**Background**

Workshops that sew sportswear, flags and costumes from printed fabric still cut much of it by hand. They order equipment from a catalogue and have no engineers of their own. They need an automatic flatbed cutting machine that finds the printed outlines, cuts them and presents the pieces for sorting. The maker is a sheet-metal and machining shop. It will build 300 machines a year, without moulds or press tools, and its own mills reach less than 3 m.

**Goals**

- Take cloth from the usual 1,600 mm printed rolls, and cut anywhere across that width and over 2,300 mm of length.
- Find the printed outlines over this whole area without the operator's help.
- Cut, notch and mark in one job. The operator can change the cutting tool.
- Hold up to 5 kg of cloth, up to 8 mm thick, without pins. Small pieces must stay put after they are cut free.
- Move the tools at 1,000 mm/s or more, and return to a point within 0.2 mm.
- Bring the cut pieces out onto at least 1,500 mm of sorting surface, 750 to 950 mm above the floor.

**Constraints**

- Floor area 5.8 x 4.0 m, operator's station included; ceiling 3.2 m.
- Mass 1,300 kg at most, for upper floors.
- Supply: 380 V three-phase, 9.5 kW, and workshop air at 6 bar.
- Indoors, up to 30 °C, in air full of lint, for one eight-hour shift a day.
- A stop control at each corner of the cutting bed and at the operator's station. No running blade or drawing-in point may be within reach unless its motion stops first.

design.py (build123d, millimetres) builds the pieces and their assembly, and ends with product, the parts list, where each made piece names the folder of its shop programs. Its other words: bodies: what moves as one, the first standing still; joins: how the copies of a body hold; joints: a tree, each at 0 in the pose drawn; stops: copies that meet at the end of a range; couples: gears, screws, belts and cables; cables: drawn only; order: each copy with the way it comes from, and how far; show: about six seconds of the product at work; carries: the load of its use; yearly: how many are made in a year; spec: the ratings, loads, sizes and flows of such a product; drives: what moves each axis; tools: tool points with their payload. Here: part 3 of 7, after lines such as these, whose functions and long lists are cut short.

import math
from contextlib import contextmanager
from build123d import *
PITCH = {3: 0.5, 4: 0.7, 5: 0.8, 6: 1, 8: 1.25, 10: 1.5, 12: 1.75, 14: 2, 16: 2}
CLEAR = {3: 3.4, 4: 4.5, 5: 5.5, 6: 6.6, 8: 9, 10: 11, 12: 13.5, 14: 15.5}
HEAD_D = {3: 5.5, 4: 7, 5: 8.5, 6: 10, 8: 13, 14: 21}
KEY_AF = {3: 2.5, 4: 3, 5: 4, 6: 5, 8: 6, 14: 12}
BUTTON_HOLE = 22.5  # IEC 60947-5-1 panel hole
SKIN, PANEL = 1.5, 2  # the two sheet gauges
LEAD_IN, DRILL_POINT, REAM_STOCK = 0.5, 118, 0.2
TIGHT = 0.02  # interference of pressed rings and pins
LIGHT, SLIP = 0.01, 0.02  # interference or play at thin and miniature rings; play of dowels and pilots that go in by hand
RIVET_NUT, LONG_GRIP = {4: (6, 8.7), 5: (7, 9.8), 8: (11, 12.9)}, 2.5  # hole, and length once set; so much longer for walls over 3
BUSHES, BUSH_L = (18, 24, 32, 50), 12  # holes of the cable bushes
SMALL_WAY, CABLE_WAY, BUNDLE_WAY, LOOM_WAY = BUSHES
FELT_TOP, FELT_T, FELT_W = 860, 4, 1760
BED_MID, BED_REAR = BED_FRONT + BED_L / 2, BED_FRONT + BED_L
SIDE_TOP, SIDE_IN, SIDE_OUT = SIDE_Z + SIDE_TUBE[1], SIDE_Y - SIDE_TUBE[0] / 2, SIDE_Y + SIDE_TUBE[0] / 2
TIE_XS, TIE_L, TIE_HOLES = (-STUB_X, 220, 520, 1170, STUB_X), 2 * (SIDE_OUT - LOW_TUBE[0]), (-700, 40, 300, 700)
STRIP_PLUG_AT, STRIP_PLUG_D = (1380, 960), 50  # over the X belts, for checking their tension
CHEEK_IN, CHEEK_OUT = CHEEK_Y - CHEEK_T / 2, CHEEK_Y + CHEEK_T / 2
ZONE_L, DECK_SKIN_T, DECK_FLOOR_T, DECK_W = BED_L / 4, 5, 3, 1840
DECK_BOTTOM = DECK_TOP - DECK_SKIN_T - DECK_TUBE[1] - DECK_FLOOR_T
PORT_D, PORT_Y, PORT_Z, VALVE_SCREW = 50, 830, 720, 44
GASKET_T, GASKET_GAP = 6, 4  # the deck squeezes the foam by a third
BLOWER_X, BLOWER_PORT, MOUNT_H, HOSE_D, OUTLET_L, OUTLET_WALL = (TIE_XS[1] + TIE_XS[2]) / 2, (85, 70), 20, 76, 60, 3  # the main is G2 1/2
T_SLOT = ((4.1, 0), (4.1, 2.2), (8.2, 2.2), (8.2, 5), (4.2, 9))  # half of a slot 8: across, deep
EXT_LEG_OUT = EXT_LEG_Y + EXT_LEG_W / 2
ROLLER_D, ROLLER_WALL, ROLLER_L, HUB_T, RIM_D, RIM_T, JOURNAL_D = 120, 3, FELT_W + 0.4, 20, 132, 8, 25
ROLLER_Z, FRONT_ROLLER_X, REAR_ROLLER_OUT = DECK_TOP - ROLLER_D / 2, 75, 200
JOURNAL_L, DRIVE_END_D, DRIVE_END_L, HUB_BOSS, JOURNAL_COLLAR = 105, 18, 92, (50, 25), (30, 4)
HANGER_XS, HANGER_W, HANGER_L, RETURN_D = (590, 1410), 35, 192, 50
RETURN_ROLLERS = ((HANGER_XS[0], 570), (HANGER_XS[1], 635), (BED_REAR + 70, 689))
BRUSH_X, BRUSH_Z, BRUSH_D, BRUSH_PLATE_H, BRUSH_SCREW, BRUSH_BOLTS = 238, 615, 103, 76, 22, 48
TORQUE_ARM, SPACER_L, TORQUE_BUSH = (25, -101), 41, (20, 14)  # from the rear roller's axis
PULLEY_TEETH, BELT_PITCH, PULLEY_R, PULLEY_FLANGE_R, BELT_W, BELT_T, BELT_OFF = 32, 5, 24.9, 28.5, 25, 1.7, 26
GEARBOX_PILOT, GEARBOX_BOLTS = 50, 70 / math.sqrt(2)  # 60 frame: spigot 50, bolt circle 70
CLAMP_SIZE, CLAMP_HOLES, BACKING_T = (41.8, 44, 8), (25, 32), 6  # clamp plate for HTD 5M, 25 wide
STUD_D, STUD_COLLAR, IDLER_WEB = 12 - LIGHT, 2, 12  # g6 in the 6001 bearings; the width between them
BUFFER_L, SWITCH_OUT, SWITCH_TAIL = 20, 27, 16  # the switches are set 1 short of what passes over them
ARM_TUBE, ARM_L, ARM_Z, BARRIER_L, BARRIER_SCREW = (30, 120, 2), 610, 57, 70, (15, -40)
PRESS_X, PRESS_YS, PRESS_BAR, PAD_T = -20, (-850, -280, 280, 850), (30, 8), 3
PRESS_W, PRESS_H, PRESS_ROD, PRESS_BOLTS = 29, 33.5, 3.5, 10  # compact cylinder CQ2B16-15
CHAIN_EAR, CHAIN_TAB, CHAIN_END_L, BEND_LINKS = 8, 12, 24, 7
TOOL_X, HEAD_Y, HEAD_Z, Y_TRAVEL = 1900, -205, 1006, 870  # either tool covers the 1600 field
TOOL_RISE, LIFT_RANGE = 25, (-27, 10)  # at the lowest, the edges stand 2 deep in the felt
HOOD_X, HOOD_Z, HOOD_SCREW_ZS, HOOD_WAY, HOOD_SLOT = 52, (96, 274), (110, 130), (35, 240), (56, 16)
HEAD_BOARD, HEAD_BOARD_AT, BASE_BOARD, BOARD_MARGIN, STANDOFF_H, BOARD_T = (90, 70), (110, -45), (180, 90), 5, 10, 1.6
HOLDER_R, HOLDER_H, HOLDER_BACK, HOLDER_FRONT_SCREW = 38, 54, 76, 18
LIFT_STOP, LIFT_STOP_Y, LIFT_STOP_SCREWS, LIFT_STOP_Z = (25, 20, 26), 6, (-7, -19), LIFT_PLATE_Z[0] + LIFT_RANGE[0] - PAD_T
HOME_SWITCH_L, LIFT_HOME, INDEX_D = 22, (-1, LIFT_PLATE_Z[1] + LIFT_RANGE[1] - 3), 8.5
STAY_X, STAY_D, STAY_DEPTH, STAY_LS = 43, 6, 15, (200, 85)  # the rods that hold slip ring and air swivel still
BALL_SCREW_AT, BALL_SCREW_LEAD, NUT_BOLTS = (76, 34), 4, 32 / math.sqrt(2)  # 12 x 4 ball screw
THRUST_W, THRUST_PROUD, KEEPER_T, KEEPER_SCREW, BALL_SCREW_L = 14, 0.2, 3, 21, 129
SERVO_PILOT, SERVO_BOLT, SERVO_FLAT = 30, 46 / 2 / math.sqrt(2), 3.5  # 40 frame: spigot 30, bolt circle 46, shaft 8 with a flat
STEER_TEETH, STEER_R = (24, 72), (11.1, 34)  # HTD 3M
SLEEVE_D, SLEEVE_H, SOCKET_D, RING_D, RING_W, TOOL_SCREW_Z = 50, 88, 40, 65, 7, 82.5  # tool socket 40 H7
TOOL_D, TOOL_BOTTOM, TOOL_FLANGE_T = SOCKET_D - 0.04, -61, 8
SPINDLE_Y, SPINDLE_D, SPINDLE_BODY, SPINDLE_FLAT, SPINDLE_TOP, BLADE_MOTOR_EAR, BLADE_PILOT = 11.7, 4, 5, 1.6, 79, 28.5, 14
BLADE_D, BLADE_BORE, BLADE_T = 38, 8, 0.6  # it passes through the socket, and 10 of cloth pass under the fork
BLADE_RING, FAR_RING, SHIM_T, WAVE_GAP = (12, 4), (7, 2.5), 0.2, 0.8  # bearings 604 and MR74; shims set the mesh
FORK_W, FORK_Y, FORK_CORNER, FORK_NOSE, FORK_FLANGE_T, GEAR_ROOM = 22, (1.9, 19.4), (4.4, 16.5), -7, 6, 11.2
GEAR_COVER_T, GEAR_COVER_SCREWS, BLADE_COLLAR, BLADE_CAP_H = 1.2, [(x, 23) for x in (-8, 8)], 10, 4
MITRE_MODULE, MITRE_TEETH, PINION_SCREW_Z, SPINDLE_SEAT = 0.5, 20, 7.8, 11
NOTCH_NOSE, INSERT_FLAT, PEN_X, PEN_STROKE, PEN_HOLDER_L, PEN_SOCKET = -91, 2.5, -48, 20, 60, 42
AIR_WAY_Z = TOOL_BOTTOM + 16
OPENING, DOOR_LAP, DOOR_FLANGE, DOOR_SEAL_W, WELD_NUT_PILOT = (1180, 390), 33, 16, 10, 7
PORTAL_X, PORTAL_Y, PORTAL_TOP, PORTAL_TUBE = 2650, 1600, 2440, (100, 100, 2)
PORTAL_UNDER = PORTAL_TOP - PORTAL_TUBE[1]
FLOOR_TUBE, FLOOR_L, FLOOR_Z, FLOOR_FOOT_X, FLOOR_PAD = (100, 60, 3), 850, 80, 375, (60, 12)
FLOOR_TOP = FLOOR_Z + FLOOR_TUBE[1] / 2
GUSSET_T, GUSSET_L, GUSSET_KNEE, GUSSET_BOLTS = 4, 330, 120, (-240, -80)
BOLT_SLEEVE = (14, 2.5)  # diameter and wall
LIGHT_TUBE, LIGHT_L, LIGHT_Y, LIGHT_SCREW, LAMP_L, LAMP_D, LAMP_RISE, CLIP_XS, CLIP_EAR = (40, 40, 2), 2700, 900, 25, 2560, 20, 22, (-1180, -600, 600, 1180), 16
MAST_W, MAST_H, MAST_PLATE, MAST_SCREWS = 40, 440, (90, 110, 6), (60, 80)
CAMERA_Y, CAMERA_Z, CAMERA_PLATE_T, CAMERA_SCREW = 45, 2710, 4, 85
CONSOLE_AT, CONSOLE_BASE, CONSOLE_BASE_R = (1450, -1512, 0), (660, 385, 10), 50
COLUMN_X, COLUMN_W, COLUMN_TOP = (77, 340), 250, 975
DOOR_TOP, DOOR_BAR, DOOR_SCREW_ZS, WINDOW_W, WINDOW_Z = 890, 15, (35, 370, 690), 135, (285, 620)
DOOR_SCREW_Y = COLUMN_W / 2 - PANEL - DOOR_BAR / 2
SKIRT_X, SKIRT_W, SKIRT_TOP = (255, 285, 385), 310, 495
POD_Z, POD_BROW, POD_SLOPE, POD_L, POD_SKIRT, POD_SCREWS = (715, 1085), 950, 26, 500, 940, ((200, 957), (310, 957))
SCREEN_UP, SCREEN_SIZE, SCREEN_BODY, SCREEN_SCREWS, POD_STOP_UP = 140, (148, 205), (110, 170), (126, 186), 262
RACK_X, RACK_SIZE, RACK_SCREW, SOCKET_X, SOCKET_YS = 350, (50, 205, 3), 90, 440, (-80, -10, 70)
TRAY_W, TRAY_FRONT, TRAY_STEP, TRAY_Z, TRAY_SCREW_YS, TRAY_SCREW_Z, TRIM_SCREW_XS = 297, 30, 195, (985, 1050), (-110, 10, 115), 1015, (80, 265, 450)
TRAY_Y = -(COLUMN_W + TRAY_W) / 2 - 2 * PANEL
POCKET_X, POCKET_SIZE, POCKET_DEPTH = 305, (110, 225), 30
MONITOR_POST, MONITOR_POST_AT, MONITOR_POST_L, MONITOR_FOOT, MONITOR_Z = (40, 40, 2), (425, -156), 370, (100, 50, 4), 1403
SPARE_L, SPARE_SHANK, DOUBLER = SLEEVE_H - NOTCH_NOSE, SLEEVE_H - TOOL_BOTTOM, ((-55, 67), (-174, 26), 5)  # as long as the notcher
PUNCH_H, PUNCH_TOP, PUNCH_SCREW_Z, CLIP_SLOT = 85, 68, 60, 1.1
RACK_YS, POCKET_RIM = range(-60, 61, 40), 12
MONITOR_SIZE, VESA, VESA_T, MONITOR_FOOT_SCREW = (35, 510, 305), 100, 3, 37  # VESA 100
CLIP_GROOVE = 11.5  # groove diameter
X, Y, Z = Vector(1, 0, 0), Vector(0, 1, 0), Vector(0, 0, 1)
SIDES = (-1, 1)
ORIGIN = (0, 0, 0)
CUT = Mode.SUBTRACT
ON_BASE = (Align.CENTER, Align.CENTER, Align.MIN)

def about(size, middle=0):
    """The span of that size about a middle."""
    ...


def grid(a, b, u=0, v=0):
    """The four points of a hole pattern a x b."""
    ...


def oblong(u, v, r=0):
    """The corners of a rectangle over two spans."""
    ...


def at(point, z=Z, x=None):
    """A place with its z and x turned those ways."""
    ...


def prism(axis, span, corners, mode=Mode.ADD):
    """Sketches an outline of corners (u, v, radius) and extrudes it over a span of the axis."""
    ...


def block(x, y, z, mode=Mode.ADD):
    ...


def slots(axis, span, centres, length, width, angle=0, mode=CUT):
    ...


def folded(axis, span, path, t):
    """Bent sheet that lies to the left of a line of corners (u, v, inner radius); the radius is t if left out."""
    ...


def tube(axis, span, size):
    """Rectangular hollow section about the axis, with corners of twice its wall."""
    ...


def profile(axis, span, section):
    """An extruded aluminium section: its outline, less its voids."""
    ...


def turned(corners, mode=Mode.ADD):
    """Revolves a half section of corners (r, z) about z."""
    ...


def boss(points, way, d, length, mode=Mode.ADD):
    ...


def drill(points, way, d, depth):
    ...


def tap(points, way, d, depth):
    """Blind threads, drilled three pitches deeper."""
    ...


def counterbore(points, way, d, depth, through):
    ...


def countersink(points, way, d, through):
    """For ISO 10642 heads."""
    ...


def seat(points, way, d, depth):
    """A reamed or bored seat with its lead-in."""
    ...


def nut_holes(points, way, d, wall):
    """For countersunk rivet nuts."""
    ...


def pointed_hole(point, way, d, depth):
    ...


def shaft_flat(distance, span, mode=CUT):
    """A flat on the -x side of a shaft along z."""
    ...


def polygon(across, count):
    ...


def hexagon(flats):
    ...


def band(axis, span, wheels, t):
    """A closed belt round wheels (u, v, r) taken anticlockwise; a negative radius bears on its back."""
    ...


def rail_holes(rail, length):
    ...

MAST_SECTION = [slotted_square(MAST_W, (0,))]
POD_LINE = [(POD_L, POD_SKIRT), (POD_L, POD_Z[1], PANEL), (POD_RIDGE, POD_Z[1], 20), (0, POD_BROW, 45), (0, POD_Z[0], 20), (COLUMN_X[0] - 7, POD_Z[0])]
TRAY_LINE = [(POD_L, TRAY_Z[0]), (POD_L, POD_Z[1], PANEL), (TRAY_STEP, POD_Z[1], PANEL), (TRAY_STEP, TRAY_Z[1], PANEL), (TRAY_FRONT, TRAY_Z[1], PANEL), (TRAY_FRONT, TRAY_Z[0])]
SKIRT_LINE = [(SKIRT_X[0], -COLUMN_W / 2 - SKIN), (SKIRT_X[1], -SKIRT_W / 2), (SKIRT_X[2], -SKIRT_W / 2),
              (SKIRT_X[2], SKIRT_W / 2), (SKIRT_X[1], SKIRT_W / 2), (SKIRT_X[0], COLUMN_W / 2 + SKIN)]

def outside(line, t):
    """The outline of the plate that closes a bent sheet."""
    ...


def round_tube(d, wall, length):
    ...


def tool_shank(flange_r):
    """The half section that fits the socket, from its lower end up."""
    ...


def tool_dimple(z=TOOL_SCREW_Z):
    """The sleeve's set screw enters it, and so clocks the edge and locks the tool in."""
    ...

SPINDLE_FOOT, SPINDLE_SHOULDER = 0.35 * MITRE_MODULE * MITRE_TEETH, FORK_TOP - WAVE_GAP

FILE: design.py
def make_blade_hub():  # the blade sits on the spigot, against the collar
    bore, spigot, collar, face = (SPINDLE_D + SLIP) / 2, BLADE_BORE / 2 - SLIP, BLADE_COLLAR / 2, BLADE_T / 2
    with BuildPart() as p:
        turned([(bore, -1.8), (spigot - 0.3, -1.8), (spigot, -1.5), (spigot, face), (collar, face), (collar, FORK_Y[0] - 0.4), (3.3, FORK_Y[0] - 0.4), (2.9, FORK_Y[0]), (bore, FORK_Y[0])])
    return p.part


def make_blade_cap():
    bore, r, recess = SPINDLE_D / 2 + 0.1, BLADE_COLLAR / 2, BLADE_BORE / 2 + 0.05
    with BuildPart() as p:
        turned([(bore, 0), (r - LEAD_IN, 0), (r, LEAD_IN), (r, BLADE_CAP_H), (recess, BLADE_CAP_H), (recess, BLADE_CAP_H / 2), (bore, BLADE_CAP_H / 2)])
    return p.part


def make_notcher_body():
    top = SLEEVE_H + TOOL_FLANGE_T
    with BuildPart() as p:
        turned([(0, NOTCH_NOSE), (8, NOTCH_NOSE), (9, NOTCH_NOSE + 1), (9, TOOL_BOTTOM), *tool_shank(28)])
        pointed_hole((0, 0, top), -Z, 16 - PITCH[16], top - AIR_WAY_Z)  # air that blows the chad out
        tool_dimple()
        drill([(0, 0, top)], -Z, 16, 16)
        drill([(0, 0, NOTCH_NOSE)], Z, 6.02, 50)
        drill([(0, 0, NOTCH_NOSE + 10)], -X, 4, 10)
    return p.part


def make_notcher_guard():
    side = HOLDER_R + PANEL
    with BuildPart() as p:
        folded("z", (-100, HOLDER_H - 2), [(10, side), (-HOLDER_R - SKIN, side), (-HOLDER_R - SKIN, -side), (10, -side)], SKIN)
        slots("x", (-side, 0), [(0, -38)], 96, 22, 90)
        block(about(22), (HOLDER_R, side), about(22, HOLDER_H / 2), CUT)  # clears the home switch
        drill([(-HOLDER_R, s * HOLDER_FRONT_SCREW, HOLDER_H / 2) for s in SIDES], -X, CLEAR[4], SKIN)
    return p.part


def make_pen_holder():
    with BuildPart() as p:
        boss([ORIGIN], -Z, 14, PEN_HOLDER_L)
        chamfer(p.edges().filter_by(GeomType.CIRCLE), LEAD_IN)
        tap([ORIGIN], -Z, 4, 10)
        drill([(0, 0, -PEN_HOLDER_L)], Z, 8.1, PEN_SOCKET)
        drill([(0, 0, 10 - PEN_HOLDER_L)], -X, 3, 8)
    return p.part


# ---------------------------------------------------------------- portal

def make_floor_bar():
    with BuildPart() as p:
        tube("x", about(FLOOR_L), FLOOR_TUBE)
        drill([(s * FLOOR_FOOT_X, 0, -FLOOR_TUBE[1] / 2) for s in SIDES], Z, CLEAR[12], FLOOR_TUBE[2])
        drill([(0, 0, FLOOR_TUBE[1] / 2)], -Z, BUNDLE_WAY, FLOOR_TUBE[1])  # cable way
    return p.part


def make_floor_cap():
    with BuildPart() as p:
        prism("x", about(PANEL), oblong(about(FLOOR_TUBE[0]), about(FLOOR_TUBE[1]), 2 * FLOOR_TUBE[2]))
    return p.part


def make_floor_pad():
    with BuildPart() as p:
        prism("z", (-FLOOR_PAD[1], 0), oblong(about(FLOOR_PAD[0]), about(FLOOR_PAD[0]), 5))
        drill([ORIGIN], -Z, 12, FLOOR_PAD[1])
    return p.part


def make_portal_post():
    with BuildPart() as p:
        tube("z", (0, PORTAL_UNDER - FLOOR_TOP), PORTAL_TUBE)
    return p.part


PORTAL_NUTS = grid(2 * LIGHT_SCREW, 2 * LIGHT_Y) + grid(*MAST_SCREWS)
PORTAL_WAYS = (-LIGHT_Y - 60, -110, LIGHT_Y - 60)  # lamp and camera leads


def make_portal_beam():
    w, h, wall = PORTAL_TUBE
    with BuildPart() as p:
        tube("y", about(2 * PORTAL_Y), PORTAL_TUBE)
        drill([(w / 2, s * (PORTAL_Y + y), 0) for s in SIDES for y in GUSSET_BOLTS], -X, BOLT_SLEEVE[0] + 0.2, w)
        nut_holes([(x, y, h / 2) for x, y in PORTAL_NUTS], -Z, 5, wall)
        drill([(0, y, h / 2) for y in PORTAL_WAYS], -Z, SMALL_WAY, wall)
    return p.part


def make_bolt_sleeve():  # keeps the knee's bolts from crushing the beam
    return round_tube(*BOLT_SLEEVE, PORTAL_TUBE[0])


def make_gusset():  # origin on the post's top
    half, h, far = PORTAL_TUBE[0] / 2, PORTAL_TUBE[1], PORTAL_TUBE[0] / 2 - GUSSET_L
    with BuildPart() as p:
        prism("x", about(GUSSET_T), [(half, h - GUSSET_L), (half, h - half), (0, h), (far, h), (far, 0), (-half - GUSSET_KNEE, 0), (-half, -GUSSET_KNEE), (-half, h - GUSSET_L)])
        drill([(GUSSET_T / 2, y, h / 2) for y in GUSSET_BOLTS], -X, CLEAR[8], GUSSET_T)
    return p.part


def make_knee_strip():
    with BuildPart() as p:
        block(about(PORTAL_TUBE[0]), about(GUSSET_KNEE * math.sqrt(2) - 3 * PANEL), (0, PANEL))
    return p.part


def make_knee_cap():
    half = PORTAL_TUBE[0] / 2
    with BuildPart() as p:
        folded("x", about(PORTAL_TUBE[0]), [(half, 0), (half, PORTAL_TUBE[1] - half), (PANEL, PORTAL_TUBE[1] - PANEL)], PANEL)
    return p.part


def make_light_bar():
    with BuildPart() as p:
        tube("x", about(LIGHT_L), LIGHT_TUBE)
        drill([(s * LIGHT_SCREW, 0, -LIGHT_TUBE[1] / 2) for s in SIDES], Z, CLEAR[5], LIGHT_TUBE[2])
        drill([(s * LIGHT_SCREW, 0, LIGHT_TUBE[1] / 2) for s in SIDES], -Z, 11, LIGHT_TUBE[2])  # driver access
        nut_holes([(x + CLIP_EAR, 0, LIGHT_TUBE[1] / 2) for x in CLIP_XS], -Z, 4, LIGHT_TUBE[2])
    return p.part


def make_camera_mast():
    with BuildPart() as p:
        profile("z", (0, MAST_H), MAST_SECTION)
        tap([ORIGIN], Z, 8, 18)
    return p.part


def make_mast_plate():
    length, width, t = MAST_PLATE
    with BuildPart() as p:
        prism("z", (0, t), oblong(about(length), about(width), 5))
        countersink([ORIGIN], Z, 8, t)
        drill([(x, y, 0) for x, y in grid(*MAST_SCREWS)], Z, CLEAR[5], t)
    return p.part


def make_camera_plate():
    with BuildPart() as p:
        prism("x", (-CAMERA_PLATE_T, 0), oblong((-MAST_W / 2, CAMERA_Y + 35), about(2 * CAMERA_SCREW + 30), 5))
        drill([(0, 0, s * CAMERA_SCREW) for s in SIDES] + [(0, CAMERA_Y, 0)], -X, CLEAR[6], CAMERA_PLATE_T)  # M6, and 1/4-20 for the camera
    return p.part


# ---------------------------------------------------------------- console

COMPUTER_X, COMPUTER_EAR, CONSOLE_WAY, CONSOLE_EARTH, ANCHOR_AT = 210, 93, (98, 60), (130, 105), (270, 102)


def make_console_base():
    length, width, t = CONSOLE_BASE
    with BuildPart() as p:
        prism("z", (0, t), oblong((0, length), about(width), CONSOLE_BASE_R))
        drill([(COMPUTER_X, s * COMPUTER_EAR, 0) for s in SIDES], Z, 5, t)
        drill([(*CONSOLE_EARTH, 0)], Z, 6, t)
        drill([(ANCHOR_AT[0], s * ANCHOR_AT[1], 0) for s in SIDES], Z, CLEAR[10], t)  # for two M10 floor anchors inside the column, which come loose with the machine and aren't listed
    return p.part


def make_console_column():
    half = COLUMN_W / 2
    with BuildPart() as p:
        folded("z", (CONSOLE_BASE[2], COLUMN_TOP), [(COLUMN_X[0], -half), (COLUMN_X[1], -half), (COLUMN_X[1], half - PANEL)], PANEL)
        nut_holes([(x, -half, z) for x, z in POD_SCREWS], Y, 4, PANEL)
        drill([(COLUMN_X[1], *CONSOLE_WAY)], -X, BUNDLE_WAY, PANEL)
    return p.part


def make_column_side():  # welded on, because the channel is too deep for the brake
    with BuildPart() as p:
        block(COLUMN_X, (-PANEL, 0), (CONSOLE_BASE[2], COLUMN_TOP))
        nut_holes([(x, 0, z) for x, z in POD_SCREWS], -Y, 4, PANEL)
    return p.part


def make_door_bar():
    with BuildPart() as p:
        block(about(DOOR_BAR), about(DOOR_BAR), (CONSOLE_BASE[2], DOOR_TOP))
        drill([(-DOOR_BAR / 2, 0, z) for z in DOOR_SCREW_ZS], X, 5, DOOR_BAR)
    return p.part


def make_access_panel():
    with BuildPart() as p:
        block((-PANEL, 0), about(COLUMN_W), (CONSOLE_BASE[2] + 1, DOOR_TOP))
        prism("x", (-PANEL, 0), oblong(about(WINDOW_W), WINDOW_Z, 28), CUT)
        drill([(0, s * DOOR_SCREW_Y, z) for s in SIDES for z in DOOR_SCREW_ZS], -X, CLEAR[6], PANEL)
    return p.part


def make_console_skirt():
    with BuildPart() as p:
        folded("z", (CONSOLE_BASE[2], SKIRT_TOP), SKIRT_LINE, PANEL)
        drill([(SKIRT_X[2], *CONSOLE_WAY)], -X, BUNDLE_WAY + 0.5, PANEL)
    return p.part


def make_skirt_lid():
    half, back = COLUMN_W / 2 + 0.3, COLUMN_X[1] + 0.3
    with BuildPart() as p:
        prism("z", (0, PANEL), [(SKIRT_X[0], -half), *[(*c, 4) for c in SKIRT_LINE[1:-1]], (SKIRT_X[0], half), (back, half), (back, -half)])
    return p.part


def on_slope(up, across=0, lift=0):
    """A place on the pod's sloping face, measured from its brow."""
    return Pos(0, 0, POD_BROW) * Rot(0, -POD_SLOPE, 0) * Pos(up, across, lift)


SLOPE_UP = Z.rotate(Axis.Y, -POD_SLOPE)


def make_pod_skin():
    with BuildPart() as p:
        folded("y", about(COLUMN_W), POD_LINE, PANEL)
        with Locations(on_slope(SCREEN_UP)):
            Box(SCREEN_BODY[0] + 1, SCREEN_BODY[1] + 1, 4 * PANEL, mode=CUT)
        drill([on_slope(u, v).position for u, v in grid(*SCREEN_SCREWS, SCREEN_UP)], -SLOPE_UP, CLEAR[4], PANEL)
        drill([on_slope(POD_STOP_UP).position], -SLOPE_UP, BUTTON_HOLE, PANEL)
        nut_holes([(RACK_X, s * RACK_SCREW, POD_Z[1]) for s in SIDES], -Z, 4, PANEL)
        drill([(SOCKET_X, y, POD_Z[1]) for y in SOCKET_YS], -Z, SOCKET_D + 0.5, PANEL)
    return p.part


def make_pod_side():
    lap = COLUMN_X[0] + 18
    with BuildPart() as p:
        prism("y", about(PANEL), outside(POD_LINE[:-1], PANEL) + [(lap, POD_Z[0]), (lap, POD_SKIRT - 45, 20), (lap + 75, POD_SKIRT, 20)])
        drill([(x, PANEL / 2, z) for x, z in POD_SCREWS], -Y, CLEAR[4], PANEL)
    return p.part


def make_tray_skin():
    with BuildPart() as p:
        folded("y", about(TRAY_W), TRAY_LINE, PANEL)
        prism("z", (TRAY_Z[1], POD_Z[1]), oblong(about(POCKET_SIZE[0], POCKET_X), about(POCKET_SIZE[1]), 4), CUT)
        prism("x", (TRAY_STEP - 1, TRAY_STEP + 5), oblong(about(42), about(12, (TRAY_Z[1] + POD_Z[1] - PANEL) / 2), 2), CUT)  # keyboard lead
        drill([(TRAY_FRONT, y, TRAY_SCREW_Z) for y in TRAY_SCREW_YS], X, CLEAR[4], PANEL)
        drill([(MONITOR_POST_AT[0] + s * MONITOR_FOOT_SCREW, MONITOR_POST_AT[1] - TRAY_Y, POD_Z[1]) for s in SIDES], -Z, CLEAR[6], PANEL)
        drill([(MONITOR_POST_AT[0], MONITOR_POST_AT[1] - TRAY_Y, POD_Z[1])], -Z, CABLE_WAY + 1, PANEL)
    return p.part


def make_tray_doubler():  # stiffens the sheet under the monitor's foot
    along, across, t = DOUBLER
    with BuildPart() as p:
        prism("z", (-t, 0), oblong(along, across, 5))
        drill([(s * MONITOR_FOOT_SCREW, 0, 0) for s in SIDES], -Z, 5, t)
        drill([ORIGIN], -Z, CABLE_WAY + 1, t)
    return p.part


def make_tray_end():
    with BuildPart() as p:
        prism("y", about(PANEL), outside(TRAY_LINE, PANEL))
        nut_holes([(x, -PANEL / 2, TRAY_SCREW_Z) for x in TRIM_SCREW_XS], Y, 4, PANEL)
    return p.part


def make_tray_trim():
    with BuildPart() as p:
        prism("y", about(PANEL), oblong((TRAY_FRONT, POD_L), TRAY_Z, 3))
        drill([(x, PANEL / 2, TRAY_SCREW_Z) for x in TRIM_SCREW_XS], -Y, CLEAR[4], PANEL)
    return p.part


def make_tray_bar():  # stiffens the front edge
    with BuildPart() as p:
        block(about(DOOR_BAR), about(TRAY_W - 17), about(DOOR_BAR))
        drill([(-DOOR_BAR / 2, y, 0) for y in TRAY_SCREW_YS], X, 4, DOOR_BAR)
    return p.part


def make_tray_pocket():
    front, back = about(POCKET_SIZE[0] + 2 * PANEL)
    with BuildPart() as p:
        folded("y", about(TRAY_W - 1), [(front, 0), (front, -POCKET_DEPTH), (back, -POCKET_DEPTH), (back, 0)], PANEL)
    return p.part


def make_pocket_rim():
    with BuildPart() as p:
        for more, mode in ((2 * POCKET_RIM, Mode.ADD), (0, CUT)):
            prism("z", (0, PANEL), oblong(about(POCKET_SIZE[0] + more), about(POCKET_SIZE[1] + more), 4), mode)
    return p.part


def make_keyboard_stop():
    with BuildPart() as p:
        block((0, 18), about(TRAY_W), (0, 10))
    return p.part


def make_blade_rack():
    length, width, t = RACK_SIZE
    with BuildPart() as p:
        prism("z", (0, t), oblong(about(length), about(width), 8))
        drill([(0, s * RACK_SCREW, 0) for s in SIDES], Z, CLEAR[4], t)
        drill([(0, y, 0) for y in RACK_YS], Z, 18, t)
    return p.part

def spare_tool(nose, head):
    """A tool for the same socket, parked on the console."""
    r = TOOL_D / 2
    turned([*nose, (r - 1, -SPARE_SHANK), (r, 1 - SPARE_SHANK), (r, 0), *head])
    tool_dimple(TOOL_SCREW_Z - SLEEVE_H)


def insert_bore():
    """For a sharp insert with its set screw, which are stored apart."""
    drill([(0, 0, -SPARE_L)], Z, 6 + SLIP, 21)
    drill([(0, 0, 10 - SPARE_L)], -X, 4, 10)


def make_punch_body():  # the rotating punch
    with BuildPart() as p:
        spare_tool([(0, -SPARE_SHANK)], [(25, 0), (25, PUNCH_H - 1), (24, PUNCH_H), (0, PUNCH_H)])
        drill([(0, 0, PUNCH_H)], -Z, 16, 16)
        drill([(0, 0, PUNCH_H)], -Z, 16 - PITCH[16], PUNCH_H + SPARE_SHANK)
        drill([(0, 0, -SPARE_SHANK)], Z, 24, 10)
        seat([(0, 0, -SPARE_SHANK)], Z, 28 - TIGHT, 8)  # a 6001 bearing takes the punch's thrust
        drill([(0, 0, PUNCH_SCREW_Z)], -X, CLEAR[3], 25)  # key access
    return p.part


def make_punch_spindle():
    with BuildPart() as p:
        boss([(0, 0, -SPARE_L)], Z, STUD_D, SPARE_L + PUNCH_TOP)
        turned([c[:2] for c in oblong((CLIP_GROOVE / 2, STUD_D), (-SPARE_SHANK - CLIP_SLOT, -SPARE_SHANK))], CUT)
        insert_bore()
        drill([(0, 0, PUNCH_TOP)], -Z, 6 + SLIP, 16)
        drill([(0, 0, PUNCH_SCREW_Z)], -X, 3, STUD_D)
    return p.part


def make_knife_holder():  # for drag knives
    with BuildPart() as p:
        spare_tool([(0, -SPARE_L), (8, -SPARE_L), (9, 1 - SPARE_L), (9, -SPARE_SHANK)], [(27, 0), (27, 16), (24, 19), (14, 19), (14, 29), (13, 30), (0, 30)])
        insert_bore()
    return p.part


def make_monitor_post():
    with BuildPart() as p:
        tube("z", (0, MONITOR_POST_L), MONITOR_POST)
    return p.part


def make_monitor_foot():
    length, width, t = MONITOR_FOOT
    with BuildPart() as p:
        prism("z", (0, t), oblong(about(length), about(width), 5))
        drill([(s * MONITOR_FOOT_SCREW, 0, 0) for s in SIDES], Z, CLEAR[5], t)
        drill([ORIGIN], Z, CABLE_WAY, t)
    return p.part


def make_vesa_plate():  # VESA 100
    with BuildPart() as p:
        prism("x", (-VESA_T, 0), oblong(about(VESA + 20), about(VESA + 20), 8))
        drill([(0, y, z) for y, z in grid(VESA, VESA)], -X, CLEAR[4], VESA_T)
    return p.part


# ---------------------------------------------------------------- the work: cut panels of a shirt

CLOTH_T = 1


def cloth(half):
    with BuildPart() as p:
        prism("z", (0, CLOTH_T), half + [(-c[0], *c[1:]) for c in half[::-1] if c[0]])
    return p.part


def make_shirt_front():
    return cloth([(175, -380), (165, 130, 60), (125, 230, 80), (150, 370), (65, 410), (0, 330, 50)])


def make_shirt_hem():
    return cloth([(255, -120), (240, 120)])


def make_shirt_sleeve():
    return cloth([(70, -280), (110, -40, 200), (210, 230), (0, 280, 300)])


def make_shirt_gusset():
    return cloth([(60, -290), (50, 0, 300), (75, 290)])


def make_shirt_yoke():
    return cloth([(200, -130), (110, 20, 150), (70, 140)])


# ---------------------------------------------------------------- standard parts

def shank(d, length):
    tip = min(0.12 * d, 0.6)
    return [(0, -length), (d / 2 - tip, -length), (d / 2, tip - length)]


def make_cap_screw(d, length):  # ISO 4762
    r = HEAD_D[d] / 2
    with BuildPart() as p:
        turned([*shank(d, length), (d / 2, 0), (r, 0), (r, 0.9 * d), (r - 0.1 * d, d), (0, d)])
        prism("z", (0.45 * d, d), hexagon(KEY_AF[d]), CUT)
    return p.part


def make_button_screw(d, length):  # ISO 7380
    r = (1.9 if d < 6 else 1.75) * d / 2
    with BuildPart() as p:
        turned([*shank(d, length), (d / 2, 0), (r, 0), (r, 0.08 * d), (0.8 * r, 0.35 * d), (0.45 * r, 0.55 * d), (0, 0.55 * d)])
        prism("z", (0.22 * d, 0.55 * d), hexagon(0.625 * d), CUT)
    return p.part


def make_sunk_screw(d, length):  # ISO 10642
    with BuildPart() as p:
        turned([*shank(d, length), (d / 2, -0.62 * d), (1.12 * d, 0), (0, 0)])
        prism("z", (-0.44 * d, 0), hexagon(0.625 * d), CUT)
    return p.part


def make_set_screw(d, length):  # ISO 4026
    with BuildPart() as p:
        turned([*shank(d, length), (d / 2, 0), (0, 0)])
        prism("z", (-0.45 * d, 0), hexagon(d / 2), CUT)
    return p.part


def make_hex_screw(d, length):  # ISO 4017
    with BuildPart() as p:
        turned([*shank(d, length), (d / 2, 0), (0, 0)])
        prism("z", (0, 0.66 * d), hexagon(HEAD_D[d]))
    return p.part


def make_thumb_screw():  # DIN 464 M5 x 12; its knurl is left out
    with BuildPart() as p:
        turned([*shank(5, 12), (2.5, 0), (5, 0), (5, 7.5), (9.5, 7.5), (10, 8), (10, 11), (9.5, 11.5), (0, 11.5)])
    return p.part


def make_nut(d, flats, height):
    with BuildPart() as p:
        prism("z", (0, height), hexagon(flats))
        drill([ORIGIN], Z, d, height)
    return p.part


def make_weld_nut():  # DIN 929 M5; its pilot centres it in the sheet
    with BuildPart() as p:
        prism("z", (0, GASKET_GAP), hexagon(10))
        boss([ORIGIN], -Z, WELD_NUT_PILOT, 0.7)
        drill([(0, 0, GASKET_GAP)], -Z, 5, 2 * GASKET_GAP)
    return p.part


def make_lock_nut(d, flats, height, overall):  # ISO 10511
    with BuildPart() as p:
        add(make_nut(d, flats, height))
        turned([(d / 2, height), (0.47 * flats, height), (0.4 * flats, overall), (d / 2, overall)])
    return p.part


def make_ring(bore, outer, width):
    with BuildPart() as p:
        boss([ORIGIN], Z, outer, width)
        drill([ORIGIN], Z, bore, width)
    return p.part


def make_inner_race(bore, outer, width):  # its row of balls is drawn as one bead
    with BuildPart() as p:
        add(make_ring(bore, outer, width))
        with Locations((0, 0, width / 2)):
            Torus(outer / 2, width / 5)
    return p.part


def make_outer_race(bore, outer, width):
    with BuildPart() as p:
        add(make_ring(bore, outer, width))
        with Locations((0, 0, width / 2)):
            Torus(bore / 2, width / 5 + 0.05, mode=CUT)
    return p.part


def make_dowel(d, length):  # ISO 2338
    with BuildPart() as p:
        boss([ORIGIN], Z, d, length)
        chamfer(p.edges().filter_by(GeomType.CIRCLE), d / 10)
    return p.part


def make_slot_nut():  # for slot 8; origin on the profile's face
    lip = T_SLOT[1][1]
    with BuildPart() as p:
        prism("x", about(16), [(3.9, -0.6), (-3.9, -0.6), (-3.9, -lip), (-7.9, -lip), (-7.9, -4.9), (-4.6, -8.2), (4.6, -8.2), (7.9, -4.9), (7.9, -lip), (3.9, -lip)])
        drill([ORIGIN], -Z, 6, 9)
    return p.part


def make_rivet_nut(d, more=0):  # set flush; the fold behind the sheet is left out
    hole, length = RIVET_NUT[d][0], RIVET_NUT[d][1] + more
    with BuildPart() as p:
        turned([(d / 2, 0), (hole / 2 + LEAD_IN, 0), (hole / 2, -LEAD_IN), (hole / 2, -length), (d / 2, -length)])
    return p.part


def make_tube_plug(size, way=0):  # with a cable way if one is given; its ribs are drawn pressed flat
    w, h, wall = size
    with BuildPart() as p:
        prism("z", (0, 5), oblong(about(w), about(h), 2 * wall))
        fillet(p.edges().group_by(Axis.Z)[-1], 2)
        tube("z", (-13, 0), (w - 2 * wall, h - 2 * wall, 1.6))
        if way:
            Hole(way / 2)
    return p.part


def make_strip_plug():  # its rib snaps in under the strip
    r, foot = STRIP_PLUG_D / 2, -DECK_SKIN_T - 2.5
    with BuildPart() as p:
        turned([(0, 1.2), (r + 1, 1.2), (r + 2.5, 0), (r, 0), (r, -DECK_SKIN_T), (r + 0.5, -DECK_SKIN_T - 0.3), (r - 0.6, foot), (r - 1.5, foot), (r - 1.5, -0.5), (0, -0.5)])
    return p.part


def make_cable_bush(hole):  # its barbs are drawn pressed flat
    r = hole / 2
    with BuildPart() as p:
        turned([(r - 2, 1), (r - 1, 2), (r + 3, 2), (r + 3, 0), (r, 0), (r, 1 - BUSH_L), (r - 1, -BUSH_L), (r - 2, -BUSH_L)])
    return p.part


def make_oval_bush():  # its barbs are drawn pressed flat
    with BuildPart() as p:
        for span, more, mode in (((0, 2), 6, Mode.ADD), ((-4, 0), 0, Mode.ADD), ((-4, 2), -4, CUT)):
            slots("z", span, [(0, 0)], HOOD_SLOT[0] + more, HOOD_SLOT[1] + more, mode=mode)
    return p.part


def make_standoff():
    with BuildPart() as p:
        prism("z", (0, STANDOFF_H), hexagon(5.5))
        boss([ORIGIN], -Z, 3, 6)
        drill([(0, 0, STANDOFF_H)], -Z, 3, 7)
    return p.part


def make_levelling_foot(d, base, height):
    with BuildPart() as p:
        turned([(0, 0), (base / 2, 0), (base / 2, 10), (base / 2 - 6, 16), (d, 22), (0.8 * d, 27), (d / 2, 27), (d / 2, height), (0, height)])
    return p.part


def make_buffer():
    with BuildPart() as p:
        turned([(0, -18), (3, -18), (3, 0), (12.5, 0), (12.5, BUFFER_L - 2), (10.5, BUFFER_L), (0, BUFFER_L)])
    return p.part


def make_blower_mount():
    with BuildPart() as p:
        boss([ORIGIN], Z, 30, MOUNT_H)
        boss([(0, 0, -20)], Z, 8, MOUNT_H + 40)
    return p.part


def make_limit_switch():  # inductive, M8 x 1; origin on the face that it is screwed into
    with BuildPart() as p:
        boss([(0, 0, -SWITCH_TAIL)], Z, 8, SWITCH_TAIL + SWITCH_OUT)
    return p.part


def make_home_switch():  # inductive, M8 x 1, short; origin on its sensing face
    with BuildPart() as p:
        boss([ORIGIN], Z, 8, HOME_SWITCH_L)
    return p.part


def make_stop_pad():
    with BuildPart() as p:
        block((-LIFT_STOP[0], 0), about(LIFT_STOP[1]), (0, PAD_T))
    return p.part


def rail_bar(rail, length, play, mode=Mode.ADD):
    w, h, n = rail[0] / 2 + play, rail[1], rail[2] / 2 + play
    half = [(w, -play), (w, 0.45 * h), (n, 0.58 * h), (n, 0.68 * h), (w, 0.8 * h), (w, h + play)]
    prism("x", about(length), half + [(-u, v) for u, v in half[::-1]], mode)


def make_profile_rail(rail, length):
    _, height, _, _, d, sink = rail
    with BuildPart() as p:
        rail_bar(rail, length, 0)
        counterbore([(x, 0, height) for x in rail_holes(rail, length)], -Z, d, sink, height)
    return p.part


def make_rail_block(rail, size):
    height, width, length, steel, along, across, deep = size
    with BuildPart() as p:
        block(about(steel), about(width), (4.3, height))
        block(about(length), about(width - 1), (4.3, height - 1))  # end caps with wipers
        rail_bar(rail, length, 0.15, CUT)
        drill([(x, y, height) for x, y in grid(along, across)], -Z, rail[4], deep)
    return p.part


def octagon(w, corner):
    a, b = w / 2, w / 2 - corner
    return [(a, -b), (a, b), (b, a), (-b, a), (-a, b), (-a, -b), (-b, -a), (b, -a)]


SOCKET_L, AXIS_SERVO_L, LIFT_SERVO_L, STEER_SERVO_L, BLADE_MOTOR_L, BRUSH_MOTOR_L = 6, 185, 112, 105, 128, 105
CONVEYOR_SOCKET, BLOWER_SOCKET, SWIVEL_PORT = (-40, 42, -205), (50, 180, 400), (-34, 0, 46)
SLIP_RING, SWIVEL_FOOT, STAY_LUG_T = (48, 24), 12, 8


def socket(point, way, d):
    """A round plug in its socket, with the key that clocks it."""
    boss([point], way, d, SOCKET_L)
    with Locations(at(point, way) * Pos(d / 2, 0, 0)):
        Box(2, 2, SOCKET_L, align=ON_BASE)


GEARBOX_L, GEARBOX_RATIO, GEARBOX_SHAFT, SERVO_FLANGE_T, HUB_SCREW_Z = 75, 5, 16, 8, -58
GEARBOX_SCREWS = grid(GEARBOX_BOLTS, GEARBOX_BOLTS)


def make_axis_gearbox():  # planetary, 60 frame; this and its servo have their origin on the output flange
    with BuildPart() as p:
        prism("z", (-GEARBOX_L, 0), octagon(62, 4))
        boss([ORIGIN], Z, GEARBOX_PILOT - 0.04, 3)
        for d, depth in ((GEARBOX_PILOT, 4), (30, 25), (24.1, 60.5), (GEARBOX_SHAFT + 0.1, GEARBOX_L + 3)):
            drill([(0, 0, -GEARBOX_L)], Z, d, depth)
        drill([(0, 0, HUB_SCREW_Z)], Y, 9, 31)
        for z, way in ((0, -Z), (-GEARBOX_L, Z)):
            drill([(x, y, z) for x, y in GEARBOX_SCREWS], way, 5, 12)
    return p.part


def make_axis_gearbox_output():  # the planet carrier with its shaft
    r = GEARBOX_SHAFT / 2
    with BuildPart() as p:
        turned([(0, -18), (5.05, -18), (5.05, -30.8), (12, -30.8), (12, -15), (r, -15), (r, 44.5), (r - LEAD_IN, 45), (0, 45)])
        block((r - 3, r + 2), about(5), (18, 42))  # DIN 6885 key 5 x 5
    return p.part


def make_axis_gearbox_input():  # the sun wheel with its keyed hub
    with BuildPart() as p:
        turned([(0, 5 - GEARBOX_L), (12, 5 - GEARBOX_L), (12, -31), (5, -31), (5, -19), (0, -19)])
        seat([(0, 0, 5 - GEARBOX_L)], Z, 14.02, 26)
        block((4, 9.3), about(5.02), (5 - GEARBOX_L, 31 - GEARBOX_L), CUT)
        drill([(0, 0, HUB_SCREW_Z)], Y, 5, 12)
    return p.part


def make_axis_servo():  # flange, motor and encoder
    with BuildPart() as p:
        prism("z", (-GEARBOX_L - SERVO_FLANGE_T, -GEARBOX_L), octagon(60, 3))
        prism("z", (-160, -GEARBOX_L), octagon(60, 17))
        prism("z", (-AXIS_SERVO_L, -160), octagon(56, 16))
        socket((0, 0, -AXIS_SERVO_L), -Z, 18)
        boss([(0, 0, -GEARBOX_L)], Z, GEARBOX_PILOT - 0.04, 3)
        drill([(0, 0, 3 - GEARBOX_L)], -Z, 14.1, 74)
        drill([(x, y, -GEARBOX_L) for x, y in GEARBOX_SCREWS], -Z, CLEAR[5], SERVO_FLANGE_T)
    return p.part


def make_axis_servo_shaft():
    with BuildPart() as p:
        boss([(0, 0, 30 - GEARBOX_L)], -Z, 14, 100)
        chamfer(p.edges().group_by(Axis.Z)[-1], LEAD_IN)
        block((4, 9), about(5), (8 - GEARBOX_L, 28 - GEARBOX_L))  # DIN 6885 key 5 x 5
    return p.part


def make_small_servo(length):  # 40 frame
    ears = [(s * SERVO_BOLT, s * SERVO_BOLT) for s in SIDES]
    with BuildPart() as p:
        prism("z", (-5, 0), oblong(about(40), about(40), 2))
        prism("z", (25 - length, -5), octagon(40, 13))
        prism("z", (-length, 25 - length), octagon(38, 12))
        socket((0, -19, 12 - length), -Y, 11)
        boss([ORIGIN], Z, SERVO_PILOT - 0.04, 2.5)
        drill([(0, 0, 2.5)], -Z, 8.1, 33)
        drill([(x, y, 0) for x, y in ears], -Z, CLEAR[4], 5)
    return p.part


def make_small_servo_shaft():
    with BuildPart() as p:
        turned([(0, -30), (4, -30), (4, 24.6), (3.6, 25), (0, 25)])
        shaft_flat(SERVO_FLAT, (5, 25))
    return p.part


def pulley_teeth(r, teeth, span, width):
    with BuildSketch(Plane.XY.offset(span[0])) as wheel:
        Circle(r)
        with PolarLocations(r - width / 6, teeth):
            Circle(width / 2, mode=CUT)
    extrude(wheel.sketch, amount=span[1] - span[0])


def make_drive_pulley():
    with BuildPart() as p:
        boss([ORIGIN], Z, 36, 9)
        boss([(0, 0, 9), (0, 0, 37.5)], Z, 2 * PULLEY_FLANGE_R, 1.5)
        pulley_teeth(PULLEY_R, PULLEY_TEETH, (10.5, 37.5), 3.2)
        seat([ORIGIN], Z, GEARBOX_SHAFT + SLIP, 39)
        block((4, GEARBOX_SHAFT / 2 + 2.3), about(5.02), (0, 39), CUT)
        drill([(0, 0, 4.5)], Y, 5, 18)
    return p.part


def make_steering_pinion():
    with BuildPart() as p:
        boss([ORIGIN, (0, 0, 12)], Z, 26, 1)
        boss([(0, 0, 13)], Z, 16, 8)
        pulley_teeth(STEER_R[0], STEER_TEETH[0], (1, 12), 1.9)
        drill([ORIGIN], Z, 8.02, 21)
        drill([(0, 0, 17)], Y, 3, 8)
    return p.part


def make_steering_pulley():
    with BuildPart() as p:
        boss([ORIGIN], Z, 54, 1)
        boss([(0, 0, 1), (0, 0, 13)], Z, 71, 1)
        boss([(0, 0, 14)], Z, 62, 9)
        pulley_teeth(STEER_R[1], STEER_TEETH[1], (2, 13), 1.9)
        drill([ORIGIN], Z, SLEEVE_D + 0.06, 23)
        drill([(0, 0, 18.5)], -X, 4, 31)
    return p.part


def make_toothed_belt(wheels, width, t):  # its teeth are left out
    with BuildPart() as p:
        band("z", about(width), wheels, t)
    return p.part


def make_belt_clamp():  # its eight grooves take the belt's teeth
    length, width, t = CLAMP_SIZE
    with BuildPart() as p:
        block(about(length), about(width), (0, t))
        drill([((k - 3.5) * BELT_PITCH, -width / 2, 0.5) for k in range(8)], Y, 3.2, width)
        drill([(x, y, 0) for x, y in grid(*CLAMP_HOLES)], Z, CLEAR[5], t)
    return p.part


def make_felt_belt():
    big, small = ROLLER_D / 2, RETURN_D / 2
    with BuildPart() as p:
        band("y", about(FELT_W), [(FRONT_ROLLER_X, ROLLER_Z, big), (*RETURN_ROLLERS[0], small), (*RETURN_ROLLERS[1], -small),
                                  (*RETURN_ROLLERS[2], small), (BED_REAR + REAR_ROLLER_OUT, ROLLER_Z, big)], FELT_T)
    return p.part


def make_chain_end(size, moving):  # origin where the links begin
    width, height, _ = size
    back = -CHAIN_END_L
    with BuildPart() as p:
        block((back, 0), about(width), about(height))
        if moving:
            block((back, back + 4), about(width), about(height + 4 * CHAIN_EAR))
            drill([(back, 0, z) for z in about(height + 2 * CHAIN_EAR)], X, CLEAR[4], 4)
        else:
            block((back - 2 * CHAIN_TAB, back), about(width), (-height / 2, 3 - height / 2))
            drill([(back - CHAIN_TAB, y, -height / 2) for y in about(width - 24)], Z, CLEAR[4], 3)
        block((back, 0), about(width - 32), about(height - 6), CUT)
    return p.part


def make_chain(size):  # the links of its bend; the straight runs change their length, and are drawn with the cables
    width, height, rise = size
    r, pitch = rise / 2, 180 / BEND_LINKS
    with BuildPart() as p:
        with Locations(Plane.XZ):
            Cylinder(r + height / 2, width)
            Cylinder(r - height / 2, width, mode=CUT)
            Cylinder(r + height, width - 32, mode=CUT)
            for radius in about(height - 4, r):
                with PolarLocations(radius, BEND_LINKS, pitch / 2 - 90, 180):
                    Box(3, height / 2, width - 16)  # rungs
        block((-rise, 0), about(width), about(2 * rise), CUT)
        for y in about(width):
            with Locations(Plane.XZ.offset(y)), PolarLocations(r, BEND_LINKS - 1, pitch - 90, 180 - pitch):
                Box(height + 2, 1.5, 3, mode=CUT)  # joints
                Cylinder(height / 6, 5, mode=CUT)  # pivots
    return p.part


def oval_flange(bolts, length, waist, t, hole):
    with BuildSketch() as flange:
        SlotOverall(length, length - bolts)
        Ellipse((bolts + length) / 4, waist / 2)
    extrude(flange.sketch, amount=t)
    drill([(x, 0, 0) for x in about(bolts)], Z, hole, t)


def make_flange_housing(bolts, length, waist, t, hole, height, bore):
    with BuildPart() as p:
        oval_flange(bolts, length, waist, t, hole)
        boss([ORIGIN], Z, waist - 2, height)
        drill([ORIGIN], Z, bore + 0.1, height)
    return p.part


def make_bearing_insert(bore, outer, height, d):
    with BuildPart() as p:
        boss([(0, 0, 1)], Z, outer, height - 1)
        drill([ORIGIN], Z, bore, height)
        drill([(0, 0, height - d)], Y, d, outer)
    return p.part


def make_conveyor_gearmotor():  # hollow-shaft worm gearbox with its servo hanging below; origin on the shaft
    with BuildPart() as p:
        prism("y", (0, 78), oblong((-70, 50), (-50, 44), 12))
        prism("z", (CONVEYOR_SOCKET[2], -48), [(x + CONVEYOR_SOCKET[0], y + CONVEYOR_SOCKET[1]) for x, y in octagon(58, 8)])
        socket(CONVEYOR_SOCKET, -Z, 18)
        block(about(40, TORQUE_ARM[0]), (1, TORQUE_BUSH[1] - 1), (TORQUE_ARM[1] - 17, -40))  # torque arm
        drill([ORIGIN], Y, 30.1, 78)
        drill([(TORQUE_ARM[0], 0, TORQUE_ARM[1])], Y, *TORQUE_BUSH)
    return p.part


def make_conveyor_gearmotor_output():
    with BuildPart() as p:
        boss([ORIGIN], Y, 30, 90)
        drill([ORIGIN], Y, DRIVE_END_D, 90)
        block((5, 11.8), (0, 90), about(6.04), CUT)
        drill([(0, 84, 0)], Z, 5, 15)
    return p.part


def make_parallel_key():  # DIN 6885 A
    with BuildPart() as p:
        slots("x", (0, 6), [(0, 0)], 40, 6, 90, Mode.ADD)
    return p.part


def make_return_roller():
    with BuildPart() as p:
        Cylinder(RETURN_D / 2, FELT_W + 60)
        Hole(7.55)
    return p.part


def make_return_axle():
    with BuildPart() as p:
        Cylinder(7.5, 2 * CHEEK_IN)
        for s in SIDES:
            drill([(0, 0, s * CHEEK_IN)], Z * -s, 8, 16)
    return p.part


BRUSH_END, BRUSH_CORE = EXT_LEG_OUT + 20, (50, 2)


def make_cleaning_brush():
    tips, roots = polygon(BRUSH_D, 48), polygon(BRUSH_CORE[0] + 8, 48)
    with BuildPart() as p:
        prism("z", about(FELT_W), [c for k in range(0, 48, 4) for c in (roots[k - 1], tips[k], tips[k + 1], roots[k + 2])])  # twelve rows of bristles
        Hole(BRUSH_CORE[0] / 2)
    return p.part


def make_brush_core():  # a tube with vented end plugs and stub shafts; it sags 0.3
    d, wall = BRUSH_CORE
    with BuildPart() as p:
        Cylinder(d / 2, FELT_W)
        Cylinder(6, 2 * BRUSH_END)
        Cylinder(d / 2 - wall, FELT_W - 40, mode=CUT)
        drill([(d / 3, 0, -FELT_W / 2)], Z, 3, FELT_W)
        block((5, 7), about(12), (EXT_LEG_OUT, BRUSH_END), CUT)
    return p.part


def make_brush_gearmotor():
    with BuildPart() as p:
        oval_flange(BRUSH_BOLTS, 63, 40, 5, CLEAR[5])
        turned([(0, 0), (18.5, 0), (18.5, 50), (17.5, 50), (17.5, BRUSH_MOTOR_L), (0, BRUSH_MOTOR_L)])
        socket((0, 0, BRUSH_MOTOR_L), Z, 12)
        drill([ORIGIN], Z, 18.1, 26)
    return p.part


def make_brush_gearmotor_output():
    with BuildPart() as p:
        boss([(0, 0, -14)], Z, 18, 39)
        drill([(0, 0, -14)], Z, 12.04, 39)
        block((5.02, 6.5), about(7), (1, 25))
        drill([(0, 0, -9)], Y, 3, 9)
    return p.part


def make_presser_cylinder():  # hangs from its origin
    with BuildPart() as p:
        prism("z", (-PRESS_H, 0), octagon(PRESS_W, 2))
        drill([(0, 0, -PRESS_H)], Z, 8.1, PRESS_H - PRESS_ROD)
        counterbore([(s * PRESS_BOLTS, s * PRESS_BOLTS, -PRESS_H) for s in SIDES], Z, 3, 3.5, PRESS_H)
    return p.part


def make_presser_rod():
    with BuildPart() as p:
        boss([(0, 0, -PRESS_H - PRESS_ROD)], Z, 8, PRESS_H)
        drill([(0, 0, -PRESS_H - PRESS_ROD)], Z, 4, 8)
    return p.part


def make_pen_cylinder():  # bore 10; origin on the rod's shoulder
    back = -HOLDER_R - PEN_X
    with BuildPart() as p:
        prism("z", (6, 54), oblong((-8, back), about(24), 2))
        block((back - 4, back), about(46), about(18, HOLDER_H / 2 + 2))
        drill([ORIGIN], Z, 6.1, 46)
        drill([(back, s * HOLDER_FRONT_SCREW, HOLDER_H / 2 + 2) for s in SIDES], -X, CLEAR[4], 4)
    return p.part


def make_pen_rod():
    with BuildPart() as p:
        turned([(0, -8), (2, -8), (2, 0), (3, 0), (3, 46), (0, 46)])
    return p.part


def make_pen():
    with BuildPart() as p:
        turned([(0, -86), (0.5, -86), (4, -74), (4, 0), (0, 0)])
    return p.part


def make_ball_screw():  # origin on the shoulder that meets the bearing
    with BuildPart() as p:
        turned([(0, -BALL_SCREW_L), (6, -BALL_SCREW_L), (6, 0), (5, 0), (5, 24), (4, 24), (4, 36), (0, 36)])
        shaft_flat(SERVO_FLAT, (25, 36))
    return p.part


def make_ball_nut():
    with BuildPart() as p:
        boss([ORIGIN], -Z, 40, 10)
        block(about(30), about(40), (-10, 0), Mode.INTERSECT)
        boss([ORIGIN], Z, 24, 30)
        drill([(0, 0, -10)], Z, 12.1, 40)
        drill([(x, y, 0) for x, y in grid(NUT_BOLTS, NUT_BOLTS)], -Z, CLEAR[4], 10)
    return p.part


def make_coupling(bore, outer, length):
    with BuildPart() as p:
        boss([ORIGIN], Z, outer, length)
        drill([ORIGIN], Z, bore + SLIP, length)
        drill([(0, 0, 4), (0, 0, length - 4)], -X, 3, outer)
        with Locations(*[Rot(0, 0, turn) * Pos(outer / 5, 0, length / 2 + 1.5 * (k - 1.5)) for k, turn in enumerate((0, 180, 90, 270))]):
            Box(outer, outer + 1, 0.5, mode=CUT)  # the slits take up what the shafts are out of line
    return p.part


def make_blade_motor():  # shaft down
    with BuildPart() as p:
        slots("z", (0, 4), [(0, 0)], 2 * BLADE_MOTOR_EAR + 7, 9, 0, Mode.ADD)
        turned([(0, 0), (25, 0), (25, 14), (23, 14), (23, BLADE_MOTOR_L - 6), (25, BLADE_MOTOR_L - 6), (25, BLADE_MOTOR_L), (0, BLADE_MOTOR_L)])
        boss([ORIGIN], -Z, BLADE_PILOT, 3)
        with Locations((0, 0, 14)), PolarLocations(23, 12):
            Box(3.4, 6, BLADE_MOTOR_L - 20, align=ON_BASE)  # cooling ribs
        drill([(0, 0, -3)], Z, SPINDLE_D + 0.1, 34)
        drill([(0, -SPINDLE_Y, BLADE_MOTOR_L)], -Z, 12, 10)  # keyed socket M12 x 1, on the steering axis
        drill([(s * BLADE_MOTOR_EAR, 0, 0) for s in SIDES], Z, CLEAR[3], 4)
    return p.part


def stay_lug(z):
    """The ear of a housing that a stay rod keeps from turning."""
    slots("z", (z, z + STAY_LUG_T), [(STAY_X / 2, 0)], STAY_X + 12, 12, 0, Mode.ADD)
    drill([(STAY_X, 0, z)], Z, STAY_D + 0.1, STAY_LUG_T)
    drill([(STAY_X, 0, z + STAY_LUG_T / 2)], -Y, 3, 6)


def make_slip_ring():  # the brush housing; origin on the motor's back
    r, top = SLIP_RING[0] / 2, SLIP_RING[1]
    with BuildPart() as p:
        turned([(0, 1), (r, 1), (r, top - 4), (r - 4, top), (0, top)])
        stay_lug(1)
        socket((2 - r, 0, top / 2), -X, 12)
        drill([ORIGIN], Z, 30.1, top - 4)
    return p.part


def make_slip_ring_rotor():
    with BuildPart() as p:
        turned([(0, -8), (6, -8), (6, 0), (15, 0), (15, SLIP_RING[1] - 4.1), (0, SLIP_RING[1] - 4.1)])
    return p.part


def make_blade_motor_shaft():
    with BuildPart() as p:
        boss([(0, 0, -15)], Z, SPINDLE_D, 45)
        shaft_flat(SPINDLE_FLAT, (-15, -5))
    return p.part


def mitre_teeth():
    """About z, from the cones' apex; the tips are turned down to pass the bearing's shoulder."""
    r = MITRE_MODULE * MITRE_TEETH / 2
    flank = [(0.83, -0.27), (1, -0.22), (1.13, -0.08), (1.13, 0.08), (1, 0.22), (0.83, 0.27)]
    sections = []
    for size in (SPINDLE_FOOT, r):
        with BuildSketch(Plane.XY.offset(size)) as section:
            Polygon(*[Vector(size * out, 0).rotate(Axis.Z, (k + 0.25 + part) * 360 / MITRE_TEETH) for k in range(MITRE_TEETH) for out, part in flank], align=None)
        sections.append(section.sketch)
    loft(sections, ruled=True)
    boss([ORIGIN], Z, GEAR_ROOM - 0.5, r, Mode.INTERSECT)
    return r


def make_mitre_gear():
    with BuildPart() as p:
        back = mitre_teeth()
        boss([(0, 0, back)], Z, 6, SPINDLE_Y - FORK_Y[0] - BLADE_RING[1] - SHIM_T - back)
        with BuildSketch() as bore:
            Circle(SPINDLE_D / 2)
            with Locations((-SPINDLE_FLAT - SLIP, 0)):
                Rectangle(back, back, align=(Align.MAX, Align.CENTER), mode=CUT)
        extrude(bore.sketch, amount=2 * back, mode=CUT)
    return p.part


def make_mitre_pinion():
    with BuildPart() as p:
        back, top = mitre_teeth(), SPINDLE_SEAT - SHIM_T
        turned([(0, back), (4, back), (4, back + 0.6), (4.8, back + 0.6), (4.8, top - 0.4), (3, top - 0.4), (3, top), (0, top)])  # the neck clears the mate's tips
        drill([ORIGIN], Z, SPINDLE_D, top)
        drill([(0, 0, PINION_SCREW_Z)], -X, 3, back)
    return p.part


def make_wave_washer():  # three waves, drawn 0.2 higher than its gap
    rise = WAVE_GAP / 2
    with BuildPart() as p:
        rims = [Edge.make_spline([(x, y, rise + rise * math.cos(math.pi * k / 6)) for k, (x, y) in enumerate(polygon(d, 36))], periodic=True) for d in (9.4, 11.7)]
        extrude(Face.make_surface_from_curves(*rims), amount=0.2, dir=Z)
    return p.part


def make_rotary_blade():  # ten-sided, ground from both faces
    with BuildPart() as p:
        for z, across in ((-BLADE_T / 2, BLADE_D - 4), (0, BLADE_D), (BLADE_T / 2, BLADE_D - 4)):
            with BuildSketch(Plane.XY.offset(z)):
                RegularPolygon(across / 2, 10, rotation=90)
        loft(ruled=True)
        Hole(BLADE_BORE / 2)
    return p.part


NOTCH_L = HEAD_Z + NOTCH_NOSE - TOOL_RISE - FELT_TOP


def make_notch_blade():  # V section with a bevelled edge, on a hollow shank
    with BuildPart() as p:
        for z, t in ((-NOTCH_L, 0.1), (4 - NOTCH_L, 1.4), (-6, 1.4)):
            with BuildSketch(Plane.XY.offset(z)):
                Polygon((-4.5, 0), (3, -4), (3 + t, -4), (t - 4.5, 0), (3 + t, 4), (3, 4), align=None)
        loft(ruled=True)
        turned([(1, -6), (6.5, -6), (6.5, 0), (3, 0), (3, 20), (1, 20)])
        shaft_flat(INSERT_FLAT, (4, 20))  # the set screw clocks the V on this
    return p.part


def make_air_swivel():  # the housing, which stands still with the hose
    with BuildPart() as p:
        turned([(0, SWIVEL_FOOT), (22, SWIVEL_FOOT), (22, 64), (18, 70), (0, 70)])
        stay_lug(SWIVEL_FOOT)
        boss([SWIVEL_PORT], X, 14, 16)
        drill([SWIVEL_PORT], X, 3.5, -SWIVEL_PORT[0])
        drill([ORIGIN], Z, 12.1, SWIVEL_PORT[2] + 4)
    return p.part


def make_air_swivel_stem():
    with BuildPart() as p:
        turned([(2, -12), (8, -12), (8, 0), (12, 0), (12, SWIVEL_FOOT - 0.1), (6, SWIVEL_FOOT - 0.1), (6, SWIVEL_PORT[2] - 4), (2, SWIVEL_PORT[2] - 4)])
    return p.part


def make_light_barrier():  # plugs into the arm's end
    w, h, wall = ARM_TUBE
    with BuildPart() as p:
        prism("z", about(h + 4), oblong((0, BARRIER_L), about(w + 6), 5))
        prism("x", (-30, 0), oblong(about(w - 2 * wall), about(h - 2 * wall - 0.4), 3))
        drill([(-BARRIER_SCREW[0], -w / 2, BARRIER_SCREW[1])], Y, 4, w)
    return p.part


VALVE_REACH, VALVE_RISE, ACTUATOR_L, PILOT_PORT = SIDE_IN - PORT_Y, DECK_BOTTOM - GASKET_GAP - PORT_Z, 120, 16


def make_zone_valve():  # angle seat valve with an O-ring in its flange; origin where its two ports meet
    with BuildPart() as p:
        boss([(0, 0, -34)], Z, 68, VALVE_RISE + 34)
        boss([ORIGIN], Y, 62, VALVE_REACH)
        boss([ORIGIN], -Y, 54, ACTUATOR_L)
        boss([(0, -ACTUATOR_L, PILOT_PORT)], -Y, 12, SOCKET_L)  # push-in fitting for the pilot air
        prism("y", (VALVE_REACH - 8, VALVE_REACH), oblong(about(2 * VALVE_SCREW + 20), about(64), 10))
        drill([(0, 0, -27)], Z, PORT_D + 4, VALVE_RISE + 27)
        drill([ORIGIN], Y, PORT_D, VALVE_REACH)
        drill([(s * VALVE_SCREW, VALVE_REACH, 0) for s in SIDES], -Y, CLEAR[5], 8)
    return p.part


BLOWER_FEET = [(x - BLOWER_X, y) for x in TIE_XS[1:3] for y in TIE_HOLES[1:3]]
BLOWER_INLET, TEE_L, FILTER_L, NIPPLE_L, NIPPLE_BORE, HOSE_LAP = 400, 90, 300, 20, 65, 40
NIPPLE_D, NIPPLE_PITCH = 75.18, 2.309  # G2 1/2, ISO 228
